**Kick-off: tunable 10G SFP+ transceiver, duplex LC**

Network operators running 10G links over 80 km of single-mode fibre need a hot-pluggable module whose channel is set in software, so that one spare covers every wavelength. We expect to make 100,000 a year. It is a premium product because of its optics; the hardware around them should add little cost.

**Optical and electrical**
- 9.95 to 11.3 Gb/s, any C-band channel on the 50 GHz grid.
- 3.3 V from the host, in the 2 W power class.
- Case at 0 to 70 °C. The only cooling is air at about 1.5 m/s over the cage, on the side away from the host's board.
- The switch must pass its emission limits with every port filled.

**Fits into**
- SFP+ cage (SFF-8432): section 13.55 × 8.55 mm, 47.5 mm from stop to rear. The belly is open for the last 10.4 mm, 11.9 mm wide. The cage's tab holds a post 2.65 × 2.6 × 0.65 mm, whose face is 45 mm from the rear.
- Host connector: card 9.2 × 1.0 mm, 20 contacts at 0.8 mm. The card's belly face is 2.25 mm from the belly, its edge 3.2 mm inside the rear.
- Two LC plugs (IEC 61754-20), 6.25 mm apart, fibre stubs 9.9 mm behind the plugs' catches.
- Ports stand side by side at 14.25 mm. With its release closed, the module may reach 12 mm in front of the cage's stop.

**Handling**
- Swapped live from the aisle, without tools.
- In with 18 N at most, out with 12.5 N at most. Latched, it holds a 90 N pull.
- The release takes 3 to 10 N of finger force, and can't be worked while fibres are plugged in.
- 25 g at most, without the fibres.
- The ports stay free of dust until first use.

The designer's answer:

Positions are x, measured back from the cage's stop, and z, measured toward the belly, whose face is at z = 9.25. The opposite face, which meets the cooled side of the cage, is at z = 0.7.

**What the brief comes down to**

1. *Three loads size the hardware.* They are 90 N on the latch post, 12.5 N on the handle, and repeated deflection of the contacts that ground the shell.
2. *Heat must leave through the face away from the belly.* The laser unit takes 0.9 W, the modulator driver 0.45 W, the current source 0.35 W and the receiver 0.1 W. That is 1.8 W of the 2 W.
3. *The front limit pushes the optics into the cage.* With the LC catches at x = −7.4, the stubs fall at x = 2.5, level with the latch post's face. Latch and fibre receptacles therefore share one cross-section.

**Fitting the optics into 8.55 mm**

4. *A cast trough with a sheet cover.* The stack at the laser is 0.95 floor, 0.8 thermal pad, 5.3 laser box, 1.15 retainer lid and 0.35 for the cover with its label recess: 8.55 mm in all. A cast lid overlapping the sides loses. With 0.6 mm skirts instead of 0.2 mm sheet, the trough shrinks from 11.7 to 10.9 mm, and the 11.5 mm board no longer fits.
5. *Zinc for the body.* It casts with 0.6 mm walls, conducts heat and takes nickel plating for electrical contact. A solid zinc block of the cage section would weigh 5.5 cm³ × 6.7 = 37 g, so the trough is cored right through to the connector bay.
6. *Optics swung in.* The receptacles must enter bores in the wall behind the ports. They go in nose first at 15°, through bores lengthened by 0.6 mm, then swing down onto the pad.

**Getting the heat to the cooled face**

7. *Hot chips under the board, on a pedestal.* The pedestal rises 2.65 mm from the floor and leaves a 0.8 mm gap. With a 3 W/m·K pad, the driver's drop is 0.45 × 0.0008 / (3 × 16e-6) = 7.5 K, and the current source's, on 9 mm², is 10.4 K. Filling the whole 3.45 mm with pad would cost the driver 32 K.
8. *The laser has its own pad*, 9 × 4.4 mm, which drops about 6 K. Both pads are 1.0 mm thick and squeezed to 0.8.
9. *The cover leaves this face bare.* Its edges fold under only at the sides, and a 10.2 mm wide land of the body stands flush between them.

**A latch that pulls itself shut**

10. *A rocking latch.* The post's face is 4.1 mm behind the pivot, and its crown 0.9 mm above it. An upright face would be tipped open by a pull. Break-even is atan(0.9/4.1) = 12.4°, so the face is raked 14°.
11. *Strength.* With 90 N at the crown, the arm just ahead of the post sees about 163 N·mm. Its T-section (3.1 mm², 0.74 mm⁴, 0.70 mm to the top) reaches 156 + 29 = 185 MPa, against about 290 MPa yield for the ZA-8 it is cast in. The body's zinc would do when cold, with about 220 MPa, but keeps only about 165 MPa at 70 °C. If ZA-8 weakens in the same proportion, it keeps 290 × 165 / 220 = 218 MPa. The keel under the arm provides this depth. The knuckles bear on two horns of the body, which bend to about 55 MPa.
12. *A swinging bail as release and handle.* A sliding pull tab would be simpler, but it can be pulled with fibres in place. The bail's crossbar has to swing through the space of the plugs, so they stand in its way. Its cam corners lift the latch by 1.0 mm at 4.1 mm from the pivot, or about 14°. The post's crown then sinks about 1.0 mm, and 0.65 is needed.
13. *Bail in 0.5 mm half-hard stainless steel.* At 12.5 N, the crossbar beside its finger tab carries 6.25 × 3.55 = 22 N·mm on 0.117 mm³: 190 MPa, against 760 MPa yield. A pip in each arm snaps over a ridge with 0.10 mm of overlap and keeps the bail shut. An overlap of 0.12 mm on a 25° ramp would take about 4 N, but spread the arms further toward the next port. A 30° ramp makes up for the lower overlap: 4 × 0.10 / 0.12 × tan 30° / tan 25° = 4.1 N.
14. *A leaf spring returns the latch.* It is 0.15 mm spring steel, with its foot trapped under the cover.

**Closing the shell around a moving latch**

15. *The shield wall stands behind the latch*, at x = 5.6 to 6.5. A wall further forward would need a hole for the latch's arm. The lower half is cast in the body and the upper half in the retainer, so it closes round the receptacles. A conductive gasket, squeezed from 0.65 to 0.5 mm, connects it to the optical units.
16. *A separate contact collar.* Fingers cut from the 0.2 mm cover would see 1.5·E·t·δ/L² = 1.5 × 195,000 × 0.2 × 0.37 / 2.1² = 4,900 MPa when pressed flush. In 0.05 mm strip this is about 1,230 MPa, which only the hardest tempers of 301 can take.
17. *At the rear*, a cast wall and the cover's lip close to 0.1 mm from the board, except at two 1.6 × 0.5 mm openings under the data lanes. Beside the lip, a gap about 0.7 mm wide stays open on each side.

**Making 100,000 a year**

- Body: zinc die casting with a front slide for the LC ports and two side slides for cheeks, pins and horn seats. The ports have only 0.25° of draft, narrowing from 4.75 to 4.66 mm. One hole is drilled and tapped.
- Latch and retainer: zinc die castings, the latch in ZA-8. The latch needs one slide for its raked face, the retainer none. All castings are tumbled, then copper and nickel plated.
- Cover, bail, collar and latch spring: progressive dies, each piece in one sheet thickness.
- Dust plug and gasket: moulded in EPDM and conductive silicone.
- Pads and polyester label: cut on steel-rule dies.
- Board: eight layers, 1.0 mm, hard-gold contacts staggered so that ground mates first.
- Bought: transmitter and receiver units with LC receptacles and flex tails, both chips, and an M1.6 × 4 screw.

**Order of assembly**

1. Solder the optical units to the finished board and stretch the gasket over their flanges.
2. Stick the pads into the body.
3. Swing optics and board in, over the two key posts, and fit the screw.
4. Spring the bail over its pins, and slide the latch's knuckles under the horns.
5. Drop in the retainer. Its rib now stands ahead of the latch's lugs and keeps the knuckles seated.
6. Snap the collar round the neck and lay in the latch spring.
7. Fit the cover and clinch its edges.
8. Calibrate, test and clean, then add label and dust plug.

**Check against the brief**

| Target | Verdict |
|---|---|
| Cage, card and LC sizes | Met as drawn for section (13.55 × 8.55 mm), length (47.5), post (2.65 × 2.6 × 0.65), card (9.2 × 1.0), port pitch (6.25) and stubs (9.9). The card's 20 contacts aren't in the model yet and must be laid out |
| 14.25 mm pitch | To be tested: 13.7 mm over the nose, and 13.6 + 2 × 0.10 = 13.8 over the bail as its arms snap. Two neighbours that lean 0.2 mm toward each other then need 13.8 + 0.4 = 14.2 mm. A bail 0.2 mm wider, with 0.12 mm of overlap, would need 14.44 and touch. The 0.05 mm left is too little to count on until the lean is measured in real cages and the detent tried |
| 12 mm in front of the stop | Met: 9.15 mm, with the dust plug out |
| 90 N latched | To be tested, also hot: 185 MPa in the latch, against a yield of about 290 MPa cold and an estimated 218 MPa at 70 °C |
| 18 N in, 12.5 N out | To be tested; 13 fingers at 0.2 N add under 1 N of friction |
| 3 to 10 N finger force | To be tested; estimate about 4 N with the present cams, to be redone for the later ones |
| Locked while fibres are in | Likely missed: plugs stand in the crossbar's way, but the post is already flush after about 40° of its swing. The crossbar is then at z = 6.3 − 5.8 × cos 40° = 1.9 and the plugs' housings start at about 2.8, so only their springy levers resist. The cams must lift later; their shape and the finger force have to be worked out, then tested with plugs in |
| 25 g | Not shown: 20 g is only a budget. The pieces' masses have to be added up from the model, then weighed |
| 2 W at 3.3 V | To be tested: 1.8 W is spoken for, leaving 0.2 W for control, conversion and the limiting amplifier. Their draw has to be added up from data sheets first; above 0.2 W, a thriftier chip or laser is needed |
| 0 to 70 °C case | To be tested in the airflow |
| 80 km, data rate, tuning | To be tested; −2 dBm out and −24 dBm sensitivity give 22 dB, and the fibre takes about 20. That leaves 2 dB for dispersion, connectors and ageing. If a full link budget doesn't close, a stronger laser or a more sensitive receiver is needed |
| Emissions | To be tested |
| Dust | To be tested: the plug caps both receptacles, and its prongs fill the latch channels as far as x = −9.1 + 4.5 = −4.6. That is the rear edge of the windows behind the ports' catches, which would otherwise stay open. The latch's notch also cuts into the back of the ports, so the prongs' tips are square there and end 0.1 mm short of the rear walls |
| Live, tool-free swap | Tool-free as drawn: the bail sinks the post by about 1.0 mm, and 0.65 is needed. Live isn't shown: the staggered contacts have yet to be drawn, and soft start to be tested |
| Hardware cost | Not costed |

**Trade-offs I accept, and what stays open**

- The collar is open at the belly to let the latch through, so there are 7.5 mm between its fingers there. This is the first place to look if emissions fail.
- At 90 N and 70 °C the latch has only about a sixth of its yield strength in hand, and that rests on an estimate. It also leaves out the sharp corner at the post's root. Before release, the corner needs a radius and the caster must confirm the hot yield.
- The collar's fingers work at high stress and depend on the strip's temper, which isn't specified yet and has to be chosen from fatigue data.
- The chips' pin orders must be checked against their data sheets before boards are ordered.

**Next**

Work out the bail's later cams and their finger force, and redraw the bail to suit. The model that follows doesn't have these cams yet, and the product can't be released without them.

design.py (build123d, millimetres) builds the pieces and their assembly, and ends with product, the parts list, where each made piece names the folder of its shop programs. Its other words: bodies: what moves as one, the first standing still; joins: how the copies of a body hold; joints: a tree, each at 0 in the pose drawn; after: joints that move first; holds_by: the pair that keeps a setting, or hand, or load; loose: taken away before the rest moves; flexible: thin and springy; stops: copies that meet at the end of a range; followers: pushed along until they touch; order: each copy with the way it comes from, and how far; show: about six seconds of the product at work; stands: false if it is held, hung or bolted down; mounted: what a wall, door or bench holds; set: formed after fitting; bends: pressed aside as the other moves; part_of: the larger machine; limbs: a latch, tab or flap that bends as part of its piece; yearly: how many are made in a year; spec: the ratings, loads, sizes and flows of such a product; turn: leaves its place by turning; tools: tool points with their payload.

FILE: design.py
"""10G tunable SFP+ transceiver, belly up: the nose points to -x, and the cage's stop is at x = 0."""
from math import asin, degrees, radians, tan

from build123d import *

# Shell, to SFF-8432. TOP is the face that lies uppermost in a switch.
LENGTH, WIDTH, HEIGHT, TOP = 47.5, 13.55, 8.55, 0.7
BELLY, MIDDLE = TOP + HEIGHT, TOP + HEIGHT / 2
BAY_X, BAY_W = LENGTH - 10.4, 11.9
POST_X, POST_L, POST_W, POST_H = 2.5, 2.6, 2.65, 0.65
POST = [(POST_X, POST_W / 2, 0.2), (POST_X + 0.7, POST_W / 2, 0.5), (POST_X + POST_L, 0.3, 0.2)]  # half of its plan
TAIL_X, TAIL_CHAMFER, TAIL_RISE = 40.1, 3.5, 1.5
PLAY, DRAFT = 0.1, 1

# Nose
NOSE_X, NOSE_END, NOSE_W, CHEEK_W, CHIN = -9.1, -0.5, 13.7, 12.2, 0.9
DECK, HORN_TOP, HORN_GAP = 8.1, 10.55, 6.6
NOTCH_X, NOTCH_W, NOTCH_Z, KEEL_Z = -2.7, POST_W + 0.25, 7, 5.9  # room for the latch's arm and keel, ahead of the shield wall

# Duplex LC ports, to IEC 61754-20
LC_PITCH, LC_PORT, LC_DRAFT, LC_Z, CATCH_X = 6.25, 4.75, 0.25, 5.1, -7.4  # the port narrows to 4.66, within the standard's limits
EAR_W, EAR_Z, LEVER_W, WINDOW_L = 4.4, 1.75, 2.5, 2.8
PORT_END, STUB_X = CATCH_X + 8.7, CATCH_X + 9.9
PORTS = TX_Y, RX_Y = -LC_PITCH / 2, LC_PITCH / 2

# Trough and what stands in it
FLOOR, TROUGH_W, TROUGH_X = 1.65, 11.7, PORT_END + 0.8
WALL_X, WALL_T, LEAD_IN = 5.6, 0.9, 0.12  # the shield wall behind the latch: its lower half is the body's, its upper half the retainer's
WALL_END = WALL_X + WALL_T
REAR_X, LANE_SLOT, LANE_Y = 36, (1.6, 0.5), 2.6  # the rear wall, and its slots under the two data lanes
KEY_X, KEY_D, KEY_NOTCH = 34.5, 1.2, 1.35  # two posts in notches of the board
LEDGES, LEDGE_L, LEDGE_W = (20.8, KEY_X), 3.2, 0.8
BOSS_X, BOSS_D, SCREW_D, TAP_D, TAP_DEPTH, DRILL_DEPTH = KEY_X, 3.2, 1.6, 1.25, 3.55, 4.1
SWING_IN, BORE_RISE = 15, 0.6  # the optics go in nose first at this angle, through oblong bores, and are swung down onto their pads

# Cover
COVER_T, COVER_R, COVER_X, COVER_END, BELLY_END = 0.2, 0.3, 3.2, 39.9, 35.6
FLANGE_Y = 5.2
RELIEF_L, RELIEF_H, LIP_W = 0.7, 0.8, 11.8
PANEL_X, PANEL_L, PANEL_H, PANEL_DEPTH, PANEL_R = 21.1, 27, 5.4, 0.1, 0.6
RECESS_W, RECESS_DEPTH, RECESS_R = 11, 0.15, 1
LABEL_L, LABEL_W, LABEL_T, LABEL_R = 26.2, 9.8, 0.1, 0.8
SKIN_Y, SKIN_Z = (WIDTH - COVER_T) / 2, BELLY - COVER_T / 2
# Paths are the middle of the sheet; half paths run outward from the centre line.
COVER_PATH = [(0, SKIN_Z), (SKIN_Y, SKIN_Z), (SKIN_Y, TOP + COVER_T / 2), (FLANGE_Y, TOP + COVER_T / 2)]
LIP_PATH = [(BELLY_END, SKIN_Z), (36.1, SKIN_Z), (36.8, 8), (36.8, 7.1)]  # the last leg, which closes the shell down to the board
POST_HOLE = [(x + grow, y + 0.15, r) for (x, y, _), grow, r in zip(POST, (-0.5, 0.05, 0.2), (0.75, 0.6, 0.3))]

# Latch spring: a leaf whose foot lies in two notches of the body, between retainer and cover
LEAF_T, LEAF_R, LEAF_W, LEAF_TIP_R = 0.15, 1, 6.2, 0.4
FOOT_X, FOOT_END, FOOT_W, FOOT_Z = WALL_X, WALL_END, 12.5, BELLY - COVER_T - LEAF_T
LEAF_Z, CREST_Z, TOE_Z = FOOT_Z + LEAF_T / 2, 10.45, 9.62
LEAF_PATH = [(7.3, LEAF_Z), (0.1, LEAF_Z), (-2, CREST_Z), (-3.5, CREST_Z), (-5.8, TOE_Z), (-6.5, TOE_Z)]  # the toe slides on the pocket's floor

# EMI collar, drawn free: the cage presses its fingers in by about 0.15
COLLAR_T, COLLAR_R, BAND_X, BAND_END, BAND_GAP = 0.05, 0.4, 3.3, 5.5, 7
FINGER_W, FINGER_PITCH = 2.1, 2.4
GROOVE = 0.25  # in the neck, for the fingers' tips to sink into
SIDE_FINGERS, TOP_FINGERS = ([(k - (count - 1) / 2) * FINGER_PITCH for k in range(count)] for count in (3, 5))
NECK_W, NECK_H = (size - 2 * (COVER_T + COLLAR_T) for size in (WIDTH, HEIGHT))
BAND_Y, BAND_Z = (NECK_W + COLLAR_T) / 2, (NECK_H + COLLAR_T) / 2
BAND_PATH = [(0, -BAND_Z), (BAND_Y, -BAND_Z), (BAND_Y, BAND_Z), (BAND_GAP / 2, BAND_Z)]
FINGER_PATH = [(BAND_X, 0), (3, 0), (1.1, 0.58), (0.15, 0.4)]  # the tip stays off the groove's floor until the crest is flush with the shell
FINGER_ROWS = [(0, BAND_Z, [TOP_FINGERS[0], TOP_FINGERS[-1]]), (90, BAND_Y, SIDE_FINGERS), (180, BAND_Z, TOP_FINGERS), (270, BAND_Y, SIDE_FINGERS)]

# Bail, about its pins: the arms' front corners are the cams
PIN_X, PIN_Z, PIN_D = -6.75, 6.3, 1.5
BAIL_T, BAIL_R, BAIL_W, CAM_LOW, CAM_HIGH, BAIL_SWING = 0.5, 0.5, 13.6, 1.4, 2.4, 92
BAR_X, BAR_END, BAR_Z = -0.4, 2.4, BAIL_T / 2 - PIN_Z
BAIL_PATH = [(0, BAR_Z), ((BAIL_W - BAIL_T) / 2, BAR_Z), ((BAIL_W - BAIL_T) / 2, CAM_LOW)]
BAIL_ARM = [(BAR_X, BAIL_T - PIN_Z, 0), (-CAM_HIGH, -3.7, 4), (-CAM_HIGH, CAM_LOW, 0.5), (CAM_LOW, CAM_LOW, CAM_LOW), (CAM_LOW, -3.2, 6), (BAR_END, BAIL_T - PIN_Z, 0)]
TAB_W, TAB_X, TAB_H = 6, -1.3, 1.2  # a finger tab, which also stiffens the crossbar
TAB_PATH = [(BAR_X, BAR_Z), (TAB_X, BAR_Z), (TAB_X, -PIN_Z - TAB_H)]
# Detent: a pip inside each arm lies behind a ridge on the cheek, and springs the arm out as it passes; about 4 N at the crossbar
# The die embosses the pip, so it shows as a dimple on the arm's plain outside
PIP_R, PIP_D, PIP_H, CLICK, RAMP, RIDGE_TOP = 2, 0.6, 0.15, 0.1, 30, (0.1, 1)
RIDGE_H = (BAIL_W - CHEEK_W) / 2 - BAIL_T - PIP_H + CLICK
RIDGE_ANGLE = degrees(asin(((PIP_D + RIDGE_TOP[0]) / 2 + CLICK / tan(radians(RAMP))) / PIP_R))

# Latch, about its knuckles
PIVOT_X, PIVOT_Z, KNUCKLE_R, LATCH_SWING = -1.6, 9, 0.8, 15
SEAT_X = PIVOT_X - 0.08  # the knuckles lie at the back of their seats
PLATE_X, PLATE_FRONT, PLATE_TOP, RIB_TOP = NOSE_X - PIVOT_X, 0.3, 1.2, 0.7
POCKET_X, POCKET_W, POCKET_DEPTH, POCKET_R = -5.3, 6.8, 0.2, 0.3
SKIRT_T, SKIRT_Z, SKIRT_END, SKIRT_SLOPE = (NOSE_W - CHEEK_W - PLAY) / 2, PIN_Z + CAM_LOW - PIVOT_Z, PIN_X + CAM_LOW - PIVOT_X, 0.35
SKIRT_Y, SKIRT_LEAD = NOSE_W / 2 - SKIRT_T, 0.2  # the skirts' insides slope, and steer the latch back over the cheeks
ARM_LOW, ARM_HIGH, KEEL_W, KEEL_LOW = -0.8, -0.15, 1.3, -1.85
LUG_X, LUG_L, LUG_W = 4.9, 0.9, 4.4  # two lugs behind the retainer's rib keep the knuckles in their seats
FACE_X, CROWN = POST_X - PIVOT_X, BELLY + POST_H - PIVOT_Z
RAKE = 14  # the post's face leans forward, so that a pull draws the latch shut, even at the crown
UNDERCUT = [(FACE_X - 2, ARM_HIGH), (FACE_X + (CROWN - ARM_HIGH) * tan(radians(RAKE)), ARM_HIGH), (FACE_X, CROWN), (FACE_X, 3), (FACE_X - 2, 3)]

# Optical units: the shield wall lies between each one's flange and the gasket
BARREL_D, BARREL_L, FERRULE_D, FLANGE_D, FLANGE_L = 2.9, 4, 1.25, 4, 1.3
GASKET_T, GASKET_D, GASKET_FITTED = 0.65, 4.2, 0.5
BORE_D, UNIT_X = BARREL_D + PLAY, WALL_END + GASKET_FITTED
TOSA_L, TOSA_W, TOSA_H, ROSA_L, ROSA_D = 10, 5, 5.3, 5, 4.6
FLEX_T, FLEX_R, FLEX_GAP, FLEX_BOW, FLEX_LAP = 0.1, 0.35, 2, 1, 1.5  # the bow gives each tail 0.5 of slack

# Retainer: a lid on the optical units, which the cover holds down
RETAINER_W, RETAINER_X, LID_Z = TROUGH_W - 2.5 * PLAY, TROUGH_X + PLAY, LC_Z + TOSA_H / 2
RIB_END, RIB_Z, LID_END = LUG_X + PIVOT_X - 0.25, LC_Z + 1, UNIT_X + TOSA_L - 1
LUG_ROOM, RIB_RELIEF = LUG_W + 4 * PLAY, 0.25  # the rib's back falls away where the lugs swing forward

# Board
BOARD_T, BOARD_W, CARD_W, CARD_END = 1, 11.5, 9.2, LENGTH - 3.2
BOARD_Z = BELLY - 2.25 - BOARD_T
TX_EDGE, RX_EDGE, SCREW_HOLE = UNIT_X + TOSA_L + FLEX_GAP, UNIT_X + ROSA_L + FLEX_GAP, 1.8
BOARD = [(TX_EDGE, 0, 0.6), (TX_EDGE, -BOARD_W / 2, 0), (BAY_X, -BOARD_W / 2, 0), (BAY_X, -CARD_W / 2, 0.6), (CARD_END, -CARD_W / 2, 0.3),
         (CARD_END, CARD_W / 2, 0.3), (BAY_X, CARD_W / 2, 0.6), (BAY_X, BOARD_W / 2, 0), (RX_EDGE, BOARD_W / 2, 0), (RX_EDGE, 0, 0)]
CHIP_X, CHIP_H, DRIVER_Y, DRIVER_W, DAC_Y, DAC_W = 25, 0.9, -LANE_Y, 4, 2.2, 3  # the two hot chips lie on one pad
PAD_T, PAD_FITTED, PAD_R = 1, 0.8, 0.5
LASER_PAD, DRIVER_PAD = (9, 4.4), (DRIVER_W, DAC_Y - DRIVER_Y + (DRIVER_W + DAC_W) / 2)
PEDESTAL_Y, PEDESTAL_Z = DRIVER_Y + (DRIVER_PAD[1] - DRIVER_W) / 2, BOARD_Z - CHIP_H - PAD_FITTED

# Dust plug, about the middle of the nose's face
GRIP_L, GRIP_W, GRIP_H, GRIP_Z, RIM_L, RIM_W, RIM_H = 5, 11.8, 6.2, 4.8, 2.7, 12.8, 9
DIMPLE_X, DIMPLE_D, DIMPLE_DEPTH = -3, 2.8, 2.2
PRONG_W, PRONG_L = 4.6, CATCH_X + WINDOW_L - NOSE_X  # the prongs reach the windows' rear edges
CAP_W, CAP_END, SQUEEZE = 4.5, PORT_END - NOSE_X - PLAY, 0.2  # square tips, since the latch's notch opens into the ports
OVER_RIBS, RIB_R = 5.15, 0.5


def outline(corners):
    """A face from corners (u, v, radius)."""
    with BuildSketch() as face:
        Polygon(*[corner[:2] for corner in corners], align=None)
        for u, v, radius in corners:
            if radius:
                fillet(face.vertices().sort_by_distance((u, v, 0))[0], radius)
    return face.sketch if face.face().normal_at().Z > 0 else Sketch([-face.face()])


def section(path, thickness, radius):
    """The section of a sheet that is bent along a path, with this inside radius."""
    with BuildSketch() as face:
        with BuildLine():
            FilletPolyline(*path, radius=radius + thickness / 2)
        trace(line_width=thickness)
    return face.sketch


def mirrored(half):
    """Corners (u, v, radius) of a whole outline, from those on one side of v = 0."""
    return half + [(u, -v, radius) for u, v, radius in half[::-1]]


def both_sides(half):
    return [(-y, z) for y, z in half[:0:-1]] + half[1:]


def block(x0, x1, width, z0, z1, y=0, mode=Mode.ADD):
    with Locations(((x0 + x1) / 2, y, (z0 + z1) / 2)):
        Box(x1 - x0, width, z1 - z0, mode=mode)


def saddles(x0, x1):
    """Cuts the seats of both receptacles."""
    with Locations(*[((x0 + x1) / 2, y, LC_Z) for y in PORTS]):
        Cylinder(BORE_D / 2, x1 - x0, rotation=(0, 90, 0), mode=Mode.SUBTRACT)


def lc_ports():
    """The room of both ports: square frame, ear and lever channels, and the receptacle's bore."""
    with BuildPart() as room:
        for y in PORTS:
            with BuildSketch(Plane.YZ.offset(NOSE_X)):
                with Locations((y, LC_Z)):
                    RectangleRounded(LC_PORT, LC_PORT, 0.2)
            extrude(amount=PORT_END - NOSE_X, taper=LC_DRAFT)
            with BuildSketch(Plane.YZ.offset(CATCH_X + WINDOW_L)):
                with Locations((y, EAR_Z + PLAY)):
                    RectangleRounded(LEVER_W, LC_Z - EAR_Z, 0.2, align=(Align.CENTER, Align.MIN))
            extrude(amount=PORT_END - CATCH_X - WINDOW_L, taper=DRAFT / 2)
            block(NOSE_X, CATCH_X + WINDOW_L, EAR_W, EAR_Z, LC_Z, y)
            with BuildSketch(Plane.YZ.offset(PORT_END)):
                with Locations((y, LC_Z + BORE_RISE / 2)):
                    SlotCenterToCenter(BORE_RISE, BORE_D, rotation=90)
            extrude(amount=TROUGH_X - PORT_END + 0.05)
    return room.part

def make_body(tapped=True):
    core_w, core_h, rim = WIDTH - 2 * COVER_T, HEIGHT - 2 * COVER_T, BELLY - COVER_T
    knee = LENGTH - TAIL_CHAMFER
    with BuildPart() as body:
        # Groove and neck under the collar, trunk under the cover, and the tail
        for x0, x1, w, h, r in ((NOSE_END, PORT_END, NECK_W - 2 * GROOVE, NECK_H - 2 * GROOVE, COLLAR_R), (PORT_END, BAND_END + PLAY, NECK_W, NECK_H, COLLAR_R),
                                (BAND_END + PLAY, TAIL_X, core_w, core_h, COVER_R), (TAIL_X, LENGTH, WIDTH, HEIGHT, COVER_R)):
            with BuildSketch(Plane.YZ.offset(x0)):
                with Locations((0, MIDDLE)):
                    RectangleRounded(w, h, r)
            extrude(amount=x1 - x0)
        block(BAND_END + PLAY, TAIL_X, 2 * (FLANGE_Y - PLAY), TOP, FLOOR)
        with BuildSketch(Plane.XZ):
            add(outline([(NOSE_X, 0, 0), (NOSE_X, BELLY, 0), (knee, BELLY, 1), (LENGTH, BELLY - TAIL_RISE, 0.4), (LENGTH, TOP + TAIL_RISE, 0.4), (knee, TOP, 1)]))
            Rectangle(2 * TAIL_X, 2 * BELLY)
        extrude(amount=WIDTH, both=True, mode=Mode.INTERSECT)
        for side in (-1, 1):  # seats of the cover's panels
            block(PANEL_X - PANEL_L / 2 - 0.2, PANEL_X + PANEL_L / 2 + 0.2, 2 * PANEL_DEPTH, MIDDLE - PANEL_H / 2 - 0.2, BELLY, side * core_w / 2, Mode.SUBTRACT)

        # Trough, connector bay, and the ramp in its floor
        with BuildSketch(Plane.XY.offset(rim)):
            with Locations((TROUGH_X, 0)):
                RectangleRounded(BAY_X + 2 - TROUGH_X, TROUGH_W, 0.4, align=(Align.MIN, Align.CENTER))
        trough = extrude(amount=FLOOR - rim, taper=DRAFT / 2, mode=Mode.PRIVATE)
        add(trough.fillet(0.3, trough.edges().group_by(Axis.Z)[0]), mode=Mode.SUBTRACT)
        with BuildSketch(Plane.XY.offset(BELLY)):
            with Locations((BAY_X, 0)):
                RectangleRounded(LENGTH + 2 - BAY_X, BAY_W + PLAY, 0.4, align=(Align.MIN, Align.CENTER))
        bay = extrude(amount=FLOOR - BELLY, taper=DRAFT / 2, mode=Mode.PRIVATE)
        with BuildSketch(Plane.XZ):
            add(outline([(BAY_X, FLOOR, 0), (knee - 1, FLOOR, 1), (LENGTH - 0.6, 3.3, 1), (LENGTH, 3.3, 0), (LENGTH, BELLY, 0), (BAY_X, BELLY, 0)]))
        add(bay & extrude(amount=WIDTH, both=True, mode=Mode.PRIVATE), mode=Mode.SUBTRACT)
        block(BELLY_END, TAIL_X, WIDTH, BOARD_Z, BELLY, mode=Mode.SUBTRACT)
        block(WALL_X - PLAY / 2, WALL_END + PLAY / 2, WIDTH, LID_Z - PLAY, BELLY, mode=Mode.SUBTRACT)

        # Pedestal for the chips' pad
        with BuildSketch(Plane.XY.offset(PEDESTAL_Z)):
            with Locations((CHIP_X, PEDESTAL_Y)):
                RectangleRounded(*DRIVER_PAD, PAD_R)
        extrude(amount=FLOOR - PEDESTAL_Z, taper=-3 * DRAFT)
        floor = body.faces().filter_by(Plane.XY).sort_by_distance((TX_EDGE, 0, FLOOR))[0]
        fillet(floor.inner_wires()[0].edges(), 0.3)

        # Shield wall with its saddles and a lead-in for the gasket, and rear wall with its slots
        with BuildSketch(Plane.XZ):
            for x0, x1, top in ((WALL_X, WALL_END, LC_Z), (REAR_X, REAR_X + WALL_T, BOARD_Z - PLAY)):
                lean = (top - FLOOR) * tan(radians(DRAFT))
                add(outline([(x0 - 0.5, FLOOR - PLAY, 0), (x1 + 0.5, FLOOR - PLAY, 0), (x1 + 0.5, FLOOR, 0), (x1 + lean, FLOOR, 0.3), (x1, top - 3 * LEAD_IN, 0),
                             (x1 - LEAD_IN, top, 0), (x0, top, 0), (x0 - lean, FLOOR, 0.3), (x0 - 0.5, FLOOR, 0)]))
        extrude(amount=BAY_W / 2 + PLAY, both=True)
        saddles(WALL_X - PLAY, WALL_END + PLAY)
        for side in (-1, 1):
            block(REAR_X - PLAY, BAY_X, LANE_SLOT[0], BOARD_Z - LANE_SLOT[1], BOARD_Z, side * LANE_Y, Mode.SUBTRACT)

        # Ledges, boss and posts for the board
        with BuildSketch(Plane.XY.offset(BOARD_Z)):
            with Locations(*[(x, side * (TROUGH_W / 2 - 0.2)) for x in LEDGES for side in (-1, 1)]):
                RectangleRounded(LEDGE_L, LEDGE_W, 0.3)
            with Locations((BOSS_X, 0)):
                Circle(BOSS_D / 2)
        extrude(amount=FLOOR - BOARD_Z, taper=-2 * DRAFT)
        with BuildSketch(Plane.XY.offset(BOARD_Z + BOARD_T)):
            with Locations(*[(KEY_X, side * BOARD_W / 2) for side in (-1, 1)]):
                Circle(KEY_D / 2)
        extrude(amount=FLOOR - BOARD_Z - BOARD_T, taper=-DRAFT)
        if tapped:
            with Locations((BOSS_X, 0, BOARD_Z)):
                Hole(TAP_D / 2, DRILL_DEPTH)
                Hole(SCREW_D / 2, TAP_DEPTH)

        # Nose with its two horns
        with BuildSketch(Plane.XZ):
            add(outline([(NOSE_X, DECK, 0), (NOSE_X, CHIN + 1.1, 0.5), (NOSE_X + 1.1, CHIN, 0.5), (PIN_X + BAR_END + PLAY / 2, CHIN, 0), (PIN_X + BAR_END + PLAY / 2, 0, 0), (NOSE_END, 0, 0.6),
                         (NOSE_END, DECK, 0), (0, MIDDLE + NECK_H / 2 - GROOVE, 0), (0, HORN_TOP, 1), (SEAT_X, HORN_TOP, 0.3), (SEAT_X, DECK, 0)]))
            with Locations((SEAT_X, PIVOT_Z)):
                Circle(KNUCKLE_R + PLAY, mode=Mode.SUBTRACT)
        extrude(amount=NOSE_W / 2, both=True)
        block(NOTCH_X, TROUGH_X + 0.5, HORN_GAP, DECK, HORN_TOP, mode=Mode.SUBTRACT)
        block(NOTCH_X, TROUGH_X + 0.5, NOTCH_W, NOTCH_Z, DECK, mode=Mode.SUBTRACT)
        with BuildSketch(Plane.XZ):
            Polygon((NOTCH_X, NOTCH_Z), (SEAT_X, NOTCH_Z - 0.2), (TROUGH_X + PLAY, KEEL_Z), (TROUGH_X + PLAY, NOTCH_Z), align=None)
        extrude(amount=KEEL_W / 2 + 2 * PLAY, both=True, mode=Mode.SUBTRACT)
        for side in (-1, 1):  # cheeks, whose shoulders stop the bail, its pins, and the detent's ridges
            cheek = Plane.XZ.offset(side * CHEEK_W / 2)
            with BuildSketch(cheek):
                with Locations((PIN_X + PLAY / 2, PIN_Z)):
                    add(outline([(-3, -PIN_Z, 0), (-3, 2, 0), (CAM_LOW, 2, 0), *BAIL_ARM[-2:], (BAR_END, -PIN_Z, 0)]))
            extrude(amount=side, mode=Mode.SUBTRACT)
            with BuildSketch(cheek):
                with Locations((PIN_X, PIN_Z)):
                    Circle(PIN_D / 2)
            extrude(amount=side * (BAIL_W - CHEEK_W - PLAY) / 2, taper=2 * DRAFT)
            with BuildSketch(cheek.offset(side * RIDGE_H)):
                with Locations(Pos(PIN_X, PIN_Z) * Rot(Z=-RIDGE_ANGLE) * Pos(0, -PIP_R)):
                    Rectangle(*RIDGE_TOP)
            extrude(amount=-side * RIDGE_H, taper=RAMP - 90)
        add(lc_ports(), mode=Mode.SUBTRACT)
        for y in PORTS:  # windows, whose front edges are the plugs' catches
            block(CATCH_X, CATCH_X + WINDOW_L, EAR_W, 0, EAR_Z, y, Mode.SUBTRACT)
            block(NOSE_X, CATCH_X, LEVER_W, 0, EAR_Z, y, Mode.SUBTRACT)
    return body.part

def make_latch():
    top = [(PLATE_X + 0.7, PLATE_FRONT), (-1.7, PLATE_TOP), (-0.4, PLATE_TOP)]
    tip = FACE_X + POST_L
    with BuildPart() as latch:
        # Plate with its front rib, and the knuckles
        with BuildSketch(Plane.XZ):
            add(outline([(PLATE_X, -KNUCKLE_R, 0), (PLATE_X, RIB_TOP, 0.2), (PLATE_X + 0.6, RIB_TOP, 0.2), (*top[0], 0), (*top[1], 1), (*top[2], 0.3), (-0.4, 0, 0), (0, -KNUCKLE_R, 0)]))
            Circle(KNUCKLE_R)
        extrude(amount=NOSE_W / 2, both=True)
        # Pocket for the spring, which runs out between the knuckles
        with BuildSketch(Plane.XZ):
            Polygon(*[(x, z - POCKET_DEPTH) for x, z in top], (1, ARM_HIGH), (1, 2), (PLATE_X, 2), align=None)
        above = extrude(amount=POCKET_W, both=True, mode=Mode.PRIVATE)
        with BuildSketch(Plane.XY.offset(ARM_HIGH)):
            with Locations((POCKET_X, 0)):
                RectangleRounded(7, POCKET_W, POCKET_R, align=(Align.MIN, Align.CENTER))
        add(above & extrude(amount=2, mode=Mode.PRIVATE), mode=Mode.SUBTRACT)
        # Skirts that ride on the bail's cams
        for side in (-1, 1):
            with BuildSketch(Plane.XZ.offset(side * NOSE_W / 2)):
                Polygon((PLATE_X, -KNUCKLE_R), (PLATE_X + SKIRT_SLOPE, SKIRT_Z), (SKIRT_END - SKIRT_SLOPE, SKIRT_Z), (SKIRT_END, -KNUCKLE_R), align=None)
            extrude(amount=-side * SKIRT_T)
        with BuildSketch(Plane.YZ.offset(PLATE_X)):
            Polygon((-SKIRT_Y - SKIRT_LEAD, SKIRT_Z), (SKIRT_Y + SKIRT_LEAD, SKIRT_Z), (SKIRT_Y, -KNUCKLE_R), (-SKIRT_Y, -KNUCKLE_R), align=None)
        extrude(amount=SKIRT_END - PLATE_X, mode=Mode.SUBTRACT)
        # Arm with its lugs and keel
        with BuildSketch(Plane.XY.offset(ARM_HIGH)):
            add(outline(mirrored([(0, POST_W / 2, 0), (LUG_X + LUG_L, POST_W / 2, 0), (tip + PLAY, 0.6, 0.4)])))
        extrude(amount=ARM_LOW - ARM_HIGH, taper=2 * DRAFT)
        with BuildSketch(Plane.XY.offset(ARM_HIGH)):
            with Locations((LUG_X, 0)):
                RectangleRounded(LUG_L, LUG_W, 0.3, align=(Align.MIN, Align.CENTER))
        extrude(amount=ARM_LOW - ARM_HIGH, taper=10 * DRAFT)
        with BuildSketch(Plane.XZ):
            add(outline([(0, ARM_LOW, 0), (0.8, KEEL_LOW, 0.5), (FACE_X + 0.3, KEEL_LOW, 0.5), (tip - 0.5, ARM_LOW, 0)]))
        extrude(amount=KEEL_W / 2, both=True)
        # Latch post, to SFF-8432, with its lead-in ramp and raked face
        with BuildSketch(Plane.XY.offset(ARM_HIGH)):
            with Locations((-PIVOT_X, 0)):
                add(outline(mirrored(POST)))
        extrude(amount=CROWN - ARM_HIGH)
        with BuildSketch(Plane.XZ):
            Polygon((FACE_X + 0.7, CROWN), (tip, CROWN - POST_H - PLAY), (tip, CROWN), align=None)
            Polygon(*UNDERCUT, align=None)
        extrude(amount=POST_W, both=True, mode=Mode.SUBTRACT)
    return latch.part


def make_bail():
    with BuildPart() as bail:
        with BuildSketch(Plane.YZ):
            add(section(both_sides(BAIL_PATH), BAIL_T, BAIL_R))
        extrude(amount=2 * CAM_HIGH, both=True)
        with BuildSketch(Plane.XZ):
            add(outline([*BAIL_ARM, (BAR_END, -PIN_Z, 0), (BAR_X, -PIN_Z, 0)]))
            Circle((PIN_D + PLAY) / 2, mode=Mode.SUBTRACT)
        extrude(amount=BAIL_W, both=True, mode=Mode.INTERSECT)
        with BuildSketch(Plane.XZ):
            add(section(TAB_PATH, BAIL_T, BAIL_R))
        extrude(amount=TAB_W / 2, both=True)
        for side in (-1, 1):  # the detent's dimples
            for sunk, mode in ((BAIL_T, Mode.ADD), (0, Mode.SUBTRACT)):
                with BuildSketch(Plane(origin=(0, side * (BAIL_W / 2 - sunk), -PIP_R), z_dir=(0, -side, 0))):
                    Circle(PIP_D / 2 + PIP_H)
                extrude(amount=PIP_H, taper=45, mode=mode)
    return bail.part


def make_cover(path=COVER_PATH):
    panels = [(Plane(origin=(PANEL_X, 0, BELLY), x_dir=(1, 0, 0), z_dir=(0, 0, -1)), RECESS_W, RECESS_R, RECESS_DEPTH),
              *[(Plane(origin=(PANEL_X, side * WIDTH / 2, MIDDLE), x_dir=(1, 0, 0), z_dir=(0, -side, 0)), PANEL_H, PANEL_R, PANEL_DEPTH) for side in (-1, 1)]]
    with BuildPart() as cover:
        with BuildSketch(Plane.YZ.offset(COVER_X)):
            add(section(both_sides(path), COVER_T, COVER_R))
        extrude(amount=COVER_END - COVER_X)
        # The sides run on past the belly, behind a relief
        block(BELLY_END, COVER_END, WIDTH, BELLY - RELIEF_H, BELLY, mode=Mode.SUBTRACT)
        for side in (-1, 1):
            block(BELLY_END + RELIEF_L, COVER_END, COVER_T, BELLY - RELIEF_H, BELLY, side * SKIN_Y)
        with BuildSketch(Plane.XZ):
            add(section(LIP_PATH, COVER_T, COVER_R))
        extrude(amount=LIP_W / 2, both=True)
        with BuildSketch(Plane.XY.offset(DECK)):
            add(outline(mirrored(POST_HOLE)))
        extrude(amount=2, mode=Mode.SUBTRACT)
        # Embossed label recess and side panels
        for plane, width, radius, depth in panels:
            for sunk, mode in ((COVER_T, Mode.ADD), (0, Mode.SUBTRACT)):
                with BuildSketch(plane.offset(sunk)):
                    RectangleRounded(PANEL_L + 2 * depth, width + 2 * depth, radius + depth)
                extrude(amount=depth, taper=45, mode=mode)
    return cover.part


def make_latch_spring():
    with BuildPart() as leaf:
        with BuildSketch(Plane.XZ):
            add(section(LEAF_PATH, LEAF_T, LEAF_R))
        extrude(amount=LEAF_W / 2, both=True)
        fillet(leaf.edges().filter_by(lambda e: e.length < 2 * LEAF_T).sort_by(Axis.X)[:2], LEAF_TIP_R)
        block(FOOT_X, FOOT_END, FOOT_W, FOOT_Z, FOOT_Z + LEAF_T)
        with BuildSketch(Plane.XY.offset(DECK)):
            add(outline(mirrored(POST_HOLE)))
        extrude(amount=2, mode=Mode.SUBTRACT)
    return leaf.part


def make_collar():
    with BuildPart() as finger:
        with BuildSketch(Plane.XZ):
            add(section(FINGER_PATH, COLLAR_T, COLLAR_R))
        extrude(amount=FINGER_W / 2, both=True)
    with BuildPart() as collar:
        with BuildSketch(Plane.YZ.offset(BAND_X)):
            add(section(both_sides(BAND_PATH), COLLAR_T, COLLAR_R))
        extrude(amount=BAND_END - BAND_X)
        for turn, reach, places in FINGER_ROWS:
            with Locations(*[Rot(X=turn) * Pos(0, place, reach) for place in places]):
                add(finger.part)
    return collar.part


def make_retainer():
    half = RETAINER_W / 2
    with BuildPart() as retainer:
        # Lid, which holds the transmitter down on its pad, with two ears that lie in the body's notches
        with BuildSketch(Plane.XY.offset(LID_Z)):
            add(outline([(RETAINER_X, -half, 0.5), (LID_END, -half, 0.5), (LID_END, TX_Y + TOSA_W / 2, 0.5), (UNIT_X + 2, TX_Y + TOSA_W / 2, 1), (UNIT_X + 2, half, 0.5), (RETAINER_X, half, 0.5)]))
        extrude(amount=FOOT_Z - LID_Z, taper=DRAFT)
        block(WALL_X + PLAY / 2, WALL_END - PLAY / 2, FOOT_W, LID_Z, FOOT_Z)
        # Upper half of the shield wall, with a lead-in for the gasket, and the rib that holds the barrels down
        with BuildSketch(Plane.XZ):
            Polygon((WALL_X, LC_Z), (WALL_END - LEAD_IN, LC_Z), (WALL_END, LC_Z + 3 * LEAD_IN), (WALL_END, LID_Z), (WALL_X, LID_Z), align=None)
        extrude(amount=half, both=True)
        block(RETAINER_X, RIB_END, RETAINER_W - 1, RIB_Z, LID_Z)
        saddles(RETAINER_X, WALL_END)
        # Lands under the collar's ends, and the room of the latch's arm and lugs
        for side in (-1, 1):
            block(RETAINER_X + 0.5, BAND_END, half - PLAY - BAND_GAP / 2, FOOT_Z, MIDDLE + NECK_H / 2, side * (half - PLAY + BAND_GAP / 2) / 2)
        block(RETAINER_X, RIB_END, NOTCH_W, RIB_Z, BELLY, mode=Mode.SUBTRACT)
        with BuildSketch(Plane.XZ):
            Polygon((RIB_END - RIB_RELIEF, RIB_Z), (WALL_X, RIB_Z), (WALL_X, FOOT_Z), (RIB_END, FOOT_Z), align=None)
        extrude(amount=LUG_ROOM / 2, both=True, mode=Mode.SUBTRACT)
    return retainer.part


def make_gasket():
    with BuildPart() as gasket:
        with BuildSketch(Plane.YZ):
            with GridLocations(LC_PITCH, 0, 2, 1):
                Circle(GASKET_D / 2)
                Circle(BARREL_D / 2, mode=Mode.SUBTRACT)
        extrude(amount=GASKET_T / 2, both=True)
        fillet(gasket.edges().filter_by(GeomType.CIRCLE), 0.25)
        Box(GASKET_FITTED, LC_PITCH - GASKET_D + 0.6, 1.4)
    return gasket.part


def make_board():
    with BuildPart() as board:
        with BuildSketch():
            add(outline(BOARD))
            with Locations(*[(KEY_X, side * BOARD_W / 2) for side in (-1, 1)]):
                Circle(KEY_NOTCH / 2, mode=Mode.SUBTRACT)
            with Locations((BOSS_X, 0)):
                Circle(SCREW_HOLE / 2, mode=Mode.SUBTRACT)
        extrude(amount=BOARD_T)
    return board.part


def die_cut(length, width, thickness, radius):
    with BuildPart() as piece:
        with BuildSketch():
            RectangleRounded(length, width, radius)
        extrude(amount=thickness)
    return piece.part


def make_label():
    return die_cut(LABEL_L, LABEL_W, LABEL_T, LABEL_R)


def make_laser_pad():
    return die_cut(*LASER_PAD, PAD_T, PAD_R)


def make_driver_pad():
    return die_cut(*DRIVER_PAD, PAD_T, PAD_R)

def make_dust_plug():
    with BuildPart() as plug:
        with BuildSketch(Plane.YZ.offset(-GRIP_L)):
            RectangleRounded(RIM_W, RIM_H, 1.4)
        extrude(amount=-RIM_L)
        fillet(plug.edges().filter_by(Axis.X, reverse=True), 1)
        with BuildSketch(Plane.YZ):
            RectangleRounded(GRIP_W, GRIP_H, 0.8)
        extrude(amount=-GRIP_L - RIM_L / 2)
        fillet(plug.edges().filter_by(lambda e: e.geom_type == GeomType.LINE and e.length > 8 and abs(abs(e.center().Z) - GRIP_H / 2) < 0.01 and e.center().X < -GRIP_L + PLAY), 0.35)
        for turn in (0, 180):
            with Locations(Rot(X=turn) * Pos(DIMPLE_X, 0, GRIP_H / 2)):
                with GridLocations(0, LC_PITCH, 1, 2):
                    Hole(DIMPLE_D / 2, DIMPLE_DEPTH)
        # The prongs' tapered ribs grip the ports, and their tips cap the receptacles
        ports = Plane.YZ.shift_origin((0, 0, LC_Z - GRIP_Z))
        with BuildSketch(ports):
            with GridLocations(LC_PITCH, 0, 2, 1):
                RectangleRounded(PRONG_W, PRONG_W, 0.6)
                Rectangle(EAR_W, LC_Z - EAR_Z, align=(Align.CENTER, Align.MAX))  # fills the latch channel, and closes the window from inside
        extrude(amount=PRONG_L)
        with BuildSketch(ports):
            with GridLocations(LC_PITCH, 0, 2, 1):
                with GridLocations(OVER_RIBS - 2 * RIB_R, 0, 2, 1):
                    Circle(RIB_R)
        extrude(amount=PRONG_L, taper=2 * DRAFT)
        with BuildSketch(ports):
            with GridLocations(LC_PITCH, 0, 2, 1):
                RectangleRounded(CAP_W, CAP_W, 0.6)
        extrude(amount=CAP_END)
        with Locations(ports.offset(CAP_END)):
            with GridLocations(LC_PITCH, 0, 2, 1):
                Hole((BARREL_D - SQUEEZE) / 2, CAP_END - PRONG_L)
    return plug.part


def receptacle():
    """LC receptacle: the sleeve's bore ends on the fibre stub."""
    with BuildPart() as barrel:
        for x0, x1, d, mode in ((STUB_X - BARREL_L, UNIT_X, BARREL_D, Mode.ADD), (WALL_X - FLANGE_L, WALL_X, FLANGE_D, Mode.ADD), (STUB_X - BARREL_L, STUB_X, FERRULE_D, Mode.SUBTRACT)):
            with BuildSketch(Plane.YZ.offset(x0)):
                Circle(d / 2)
            extrude(amount=x1 - x0, mode=mode)
        chamfer(barrel.edges().group_by(Axis.X)[0], 0.2)
    return barrel.part


def flex_tail(x, width, side):
    """A tail from a unit's end to the board's belly side (1) or underside (-1), bowed away from it."""
    z = BOARD_Z + BOARD_T / 2 - LC_Z + side * (BOARD_T + FLEX_T) / 2
    path = [(x, z), (x + FLEX_R, z), (x + FLEX_GAP / 2, z + side * FLEX_BOW), (x + FLEX_GAP - FLEX_R, z), (x + FLEX_GAP + FLEX_LAP, z)]
    with BuildPart() as tail:
        with BuildSketch(Plane.XZ):
            add(section(path, FLEX_T, FLEX_R))
        extrude(amount=width / 2, both=True)
    return tail.part


def make_transmitter():
    end = UNIT_X + TOSA_L
    with BuildPart() as tosa:
        add(receptacle())
        block(UNIT_X, end, TOSA_W, -TOSA_H / 2, TOSA_H / 2)
        add(flex_tail(end, 2.8, -1))  # data
        add(flex_tail(end, TOSA_W, 1))  # tuning and cooler
    return tosa.part


def make_receiver():
    with BuildPart() as rosa:
        add(receptacle())
        with BuildSketch(Plane.YZ.offset(UNIT_X)):
            Circle(ROSA_D / 2)
        extrude(amount=ROSA_L)
        add(flex_tail(UNIT_X + ROSA_L, 4, -1))
    return rosa.part


def make_chip(width):
    with BuildPart() as chip:
        block(-width / 2, width / 2, width, -CHIP_H, 0)
    return chip.part


def make_screw():  # ISO 7045 M1.6 x 4
    with BuildPart() as screw:
        Cylinder(1.6, 1.3, align=(Align.CENTER, Align.CENTER, Align.MIN))
        fillet(screw.edges().sort_by(Axis.Z)[-1], 0.7)
        with BuildSketch(Plane.XY.offset(1.3)):
            Rectangle(1.6, 0.4)
            Rectangle(0.4, 1.6)
        extrude(amount=-0.7, mode=Mode.SUBTRACT)
        Cylinder(SCREW_D / 2, 4, align=(Align.CENTER, Align.CENTER, Align.MAX))
    return screw.part


if __name__ == "__main__":
    LIFT = Location((0, 0, TAB_H))  # the bail's tab is the lowest point
    assembly = Compound(children=[
        LIFT * make_body(),  # Body-1
        LIFT * make_cover(),  # Cover-1
        LIFT * Location((0, 0, MIDDLE)) * make_collar(),  # EMI collar-1
        LIFT * Location((PIVOT_X, 0, PIVOT_Z)) * make_latch(),  # Latch-1
        LIFT * make_latch_spring(),  # Latch spring-1
        LIFT * Location((PIN_X, 0, PIN_Z)) * make_bail(),  # Bail-1
        LIFT * Location((PANEL_X, 0, BELLY - RECESS_DEPTH)) * make_label(),  # Label-1
        LIFT * Location((NOSE_X, 0, GRIP_Z)) * make_dust_plug(),  # Dust plug-1
        LIFT * Location((0, 0, BOARD_Z)) * make_board(),  # Board-1
        LIFT * Location((CHIP_X, DRIVER_Y, BOARD_Z)) * make_chip(DRIVER_W),  # Driver-1
        LIFT * Location((CHIP_X, DAC_Y, BOARD_Z)) * make_chip(DAC_W),  # Current source-1
        LIFT * Location((0, TX_Y, LC_Z)) * make_transmitter(),  # Transmitter-1
        LIFT * Location((0, RX_Y, LC_Z)) * make_receiver(),  # Receiver-1
        LIFT * Location((WALL_END + GASKET_FITTED / 2, 0, LC_Z)) * make_gasket(),  # Port gasket-1
        LIFT * make_retainer(),  # Retainer-1
        LIFT * Location((UNIT_X + TOSA_L / 2, TX_Y, FLOOR)) * make_laser_pad(),  # Laser pad-1
        LIFT * Location((CHIP_X, PEDESTAL_Y, PEDESTAL_Z)) * make_driver_pad(),  # Driver pad-1
        LIFT * Location((BOSS_X, 0, BOARD_Z + BOARD_T)) * make_screw(),  # Screw-1
    ])

UP, ACROSS, OUT = [0, 0, 1], [0, 1, 0], [-1, 0, 0]
PLUG_TRAVEL = 16
product = {
    "name": "10G tunable SFP+ transceiver, duplex LC",
    "yearly": 100000,
    "pieces": {
        "Body": {"folder": "body", "material": "zinc", "finish": "nickel"},
        "Cover": {"folder": "cover", "material": "stainless steel 304", "finish": "stainless steel", "set": True},
        "EMI collar": {"folder": "collar", "material": "stainless spring steel 301", "finish": "stainless steel", "flexible": True},
        "Latch": {"folder": "latch", "material": "zinc", "finish": "nickel"},  # ZA-8, yield about 290 MPa
        "Latch spring": {"folder": "latch_spring", "material": "stainless spring steel 301", "finish": "stainless steel", "flexible": True},
        "Bail": {"folder": "bail", "material": "stainless steel 304", "finish": "stainless steel", "flexible": True},  # half-hard strip, yield 760 MPa
        "Label": {"folder": "label", "material": "PET", "finish": "white plastic"},
        "Dust plug": {"folder": "dust_plug", "material": "rubber EPDM", "finish": "black rubber"},
        "Board": {"folder": "board", "material": "FR4", "finish": "green plastic"},
        "Port gasket": {"folder": "gasket", "material": "silicone", "finish": "grey rubber"},  # a nickel-graphite filled EMI contact, not a seal
        "Retainer": {"folder": "retainer", "material": "zinc", "finish": "nickel"},
        "Laser pad": {"folder": "laser_pad", "material": "silicone", "finish": "blue rubber"},  # ceramic-filled gap pad
        "Driver pad": {"folder": "driver_pad", "material": "silicone", "finish": "blue rubber"},  # ceramic-filled gap pad
        "Driver": {"bought": "11.3 Gb/s modulator driver chip QFN-24 4 x 4, 3.3 V 0.45 W", "finish": "black plastic", "grams": 0.04},
        "Current source": {"bought": "5-channel 14-bit current DAC chip for tunable lasers, 3 x 3, 3.3 V 0.35 W", "finish": "black plastic", "grams": 0.02},
        "Transmitter": {"bought": "LC TOSA, cooled C-band tunable laser with amplifier, modulator, locker and flex tails, 0.9 W", "finish": "gold", "grams": 2},
        "Receiver": {"bought": "LC ROSA, 10G avalanche photodiode with amplifier in TO-46, flex tail, 0.1 W", "finish": "stainless steel", "grams": 0.8},
        "Screw": {"bought": "ISO7045 M1.6x4"},  # with a thread-locking patch
    },
    "bodies": {"shell": ["Body-1"], "bail": ["Bail-1"], "latch": ["Latch-1"], "plug": ["Dust plug-1"]},
    "joins": [
        ["Cover-1", "Body-1", "crimp"], ["EMI collar-1", "Body-1", "snap"], ["Label-1", "Cover-1", "glue"],
        ["Laser pad-1", "Body-1", "glue"], ["Driver pad-1", "Body-1", "glue"],  # self-adhesive faces
        *[[part, "Board-1", "solder"] for part in ("Driver-1", "Current source-1", "Transmitter-1", "Receiver-1")],
    ],

    "joints": [
        {"name": "plug", "type": "slide", "on": "shell", "moves": "plug", "at": [NOSE_X, 0, TAB_H + LC_Z], "axis": OUT, "range": [0, PLUG_TRAVEL],
         "loose": True, "holds_by": ["Dust plug-1", "Body-1"]},
        {"name": "bail", "type": "hinge", "on": "shell", "moves": "bail", "at": [PIN_X, 0, TAB_H + PIN_Z], "axis": ACROSS, "range": [0, BAIL_SWING],
         "after": {"plug": PLUG_TRAVEL}, "holds_by": ["Bail-1", "Body-1"]},
        {"name": "latch", "type": "hinge", "on": "shell", "moves": "latch", "at": [PIVOT_X, 0, TAB_H + PIVOT_Z], "axis": ACROSS, "range": [0, LATCH_SWING]},
    ],
    "limbs": [{"name": "spring tongue", "of": "Latch spring-1", "box": [[NOSE_X, -HORN_GAP / 2, DECK], [COVER_X - PLAY, HORN_GAP / 2, HORN_TOP + 1]],
               "at": [COVER_X - PLAY, 0, TAB_H + LEAF_Z], "axis": ACROSS, "range": [0, 7]}],  # it bends all along
    "followers": [{"joint": "latch", "between": ["Latch-1", "Bail-1"], "toward": -1},
                  {"joint": "spring tongue", "between": ["spring tongue", "Latch-1"], "toward": -1}],
    "bends": [["Bail-1", "Body-1"]],
    "stops": [{"joint": "bail", "at": 0, "between": ["Bail-1", "Body-1"]}, {"joint": "bail", "at": BAIL_SWING, "between": ["Bail-1", "Body-1"]},
              {"joint": "plug", "at": 0, "between": ["Dust plug-1", "Body-1"]}],
    "order": [
        {"put": ["Body-1"]},
        {"put": ["Laser pad-1", "Driver pad-1"], "from": UP, "travel": 10},
        {"group": "engine", "steps": [
            {"put": ["Board-1"]},
            {"put": ["Driver-1", "Current source-1"], "from": [0, 0, -1], "travel": 5},  # reflowed with the board's other parts
            {"put": ["Transmitter-1", "Receiver-1"], "from": OUT, "travel": 10},
            {"put": ["Port gasket-1"], "from": OUT, "travel": 6}]},
        {"put": ["@engine"], "turn": {"at": [0.5, 0, TAB_H + LC_Z - BORE_D / 2], "axis": ACROSS, "angle": -SWING_IN},
         "path": [[5, 0, 5 * tan(radians(SWING_IN))], [0, 0, 10]]},
        {"put": ["Screw-1"], "from": UP, "travel": 10},
        {"put": ["Bail-1"], "from": [0, 0, -1], "travel": 10},  # its arms spring over the pins
        {"put": ["Latch-1"], "path": [[-1, 0, 0], [0, 0, 5]]},
        {"put": ["Retainer-1"], "from": UP, "travel": 10},
        {"put": ["EMI collar-1"], "from": [0, 0, -1], "travel": 10},  # its ends spread over the neck's sides, and snap in over the belly
        {"put": ["Latch spring-1"], "from": UP, "travel": 5},
        {"put": ["Cover-1"], "from": UP, "travel": 12},
        {"put": ["Label-1"], "from": UP, "travel": 5},
        {"put": ["Dust plug-1"], "from": OUT, "travel": PLUG_TRAVEL},
    ],
    "show": [{"move": {"plug": PLUG_TRAVEL}, "seconds": 1.2}, {"move": {"bail": 90}, "seconds": 1.8},
             {"move": {"bail": 0}, "seconds": 1.8}, {"move": {"plug": 0}, "seconds": 1.2}],
    "stands": False, "mounted": ["Body-1"], "part_of": "network switch",
    "spec": {
        "mates": [["Body-1", "SFP module"], ["Body-1", "LC adapter"]],
        "swap": {"pull": OUT, "grip": "Bail-1", "release": "bail", "tools": False},
        "volts": 3.3, "watts": 2, "grams": 20,
        # A pull of 90 N bears square on the post's raked face
        "loads": [{"on": "Latch-1", "newtons": 93, "way": [1, 0, tan(radians(RAKE))], "at": [POST_X, 0, TAB_H + BELLY + 0.45]}, {"joint": "bail", "newtons": 12.5}],
    },
}
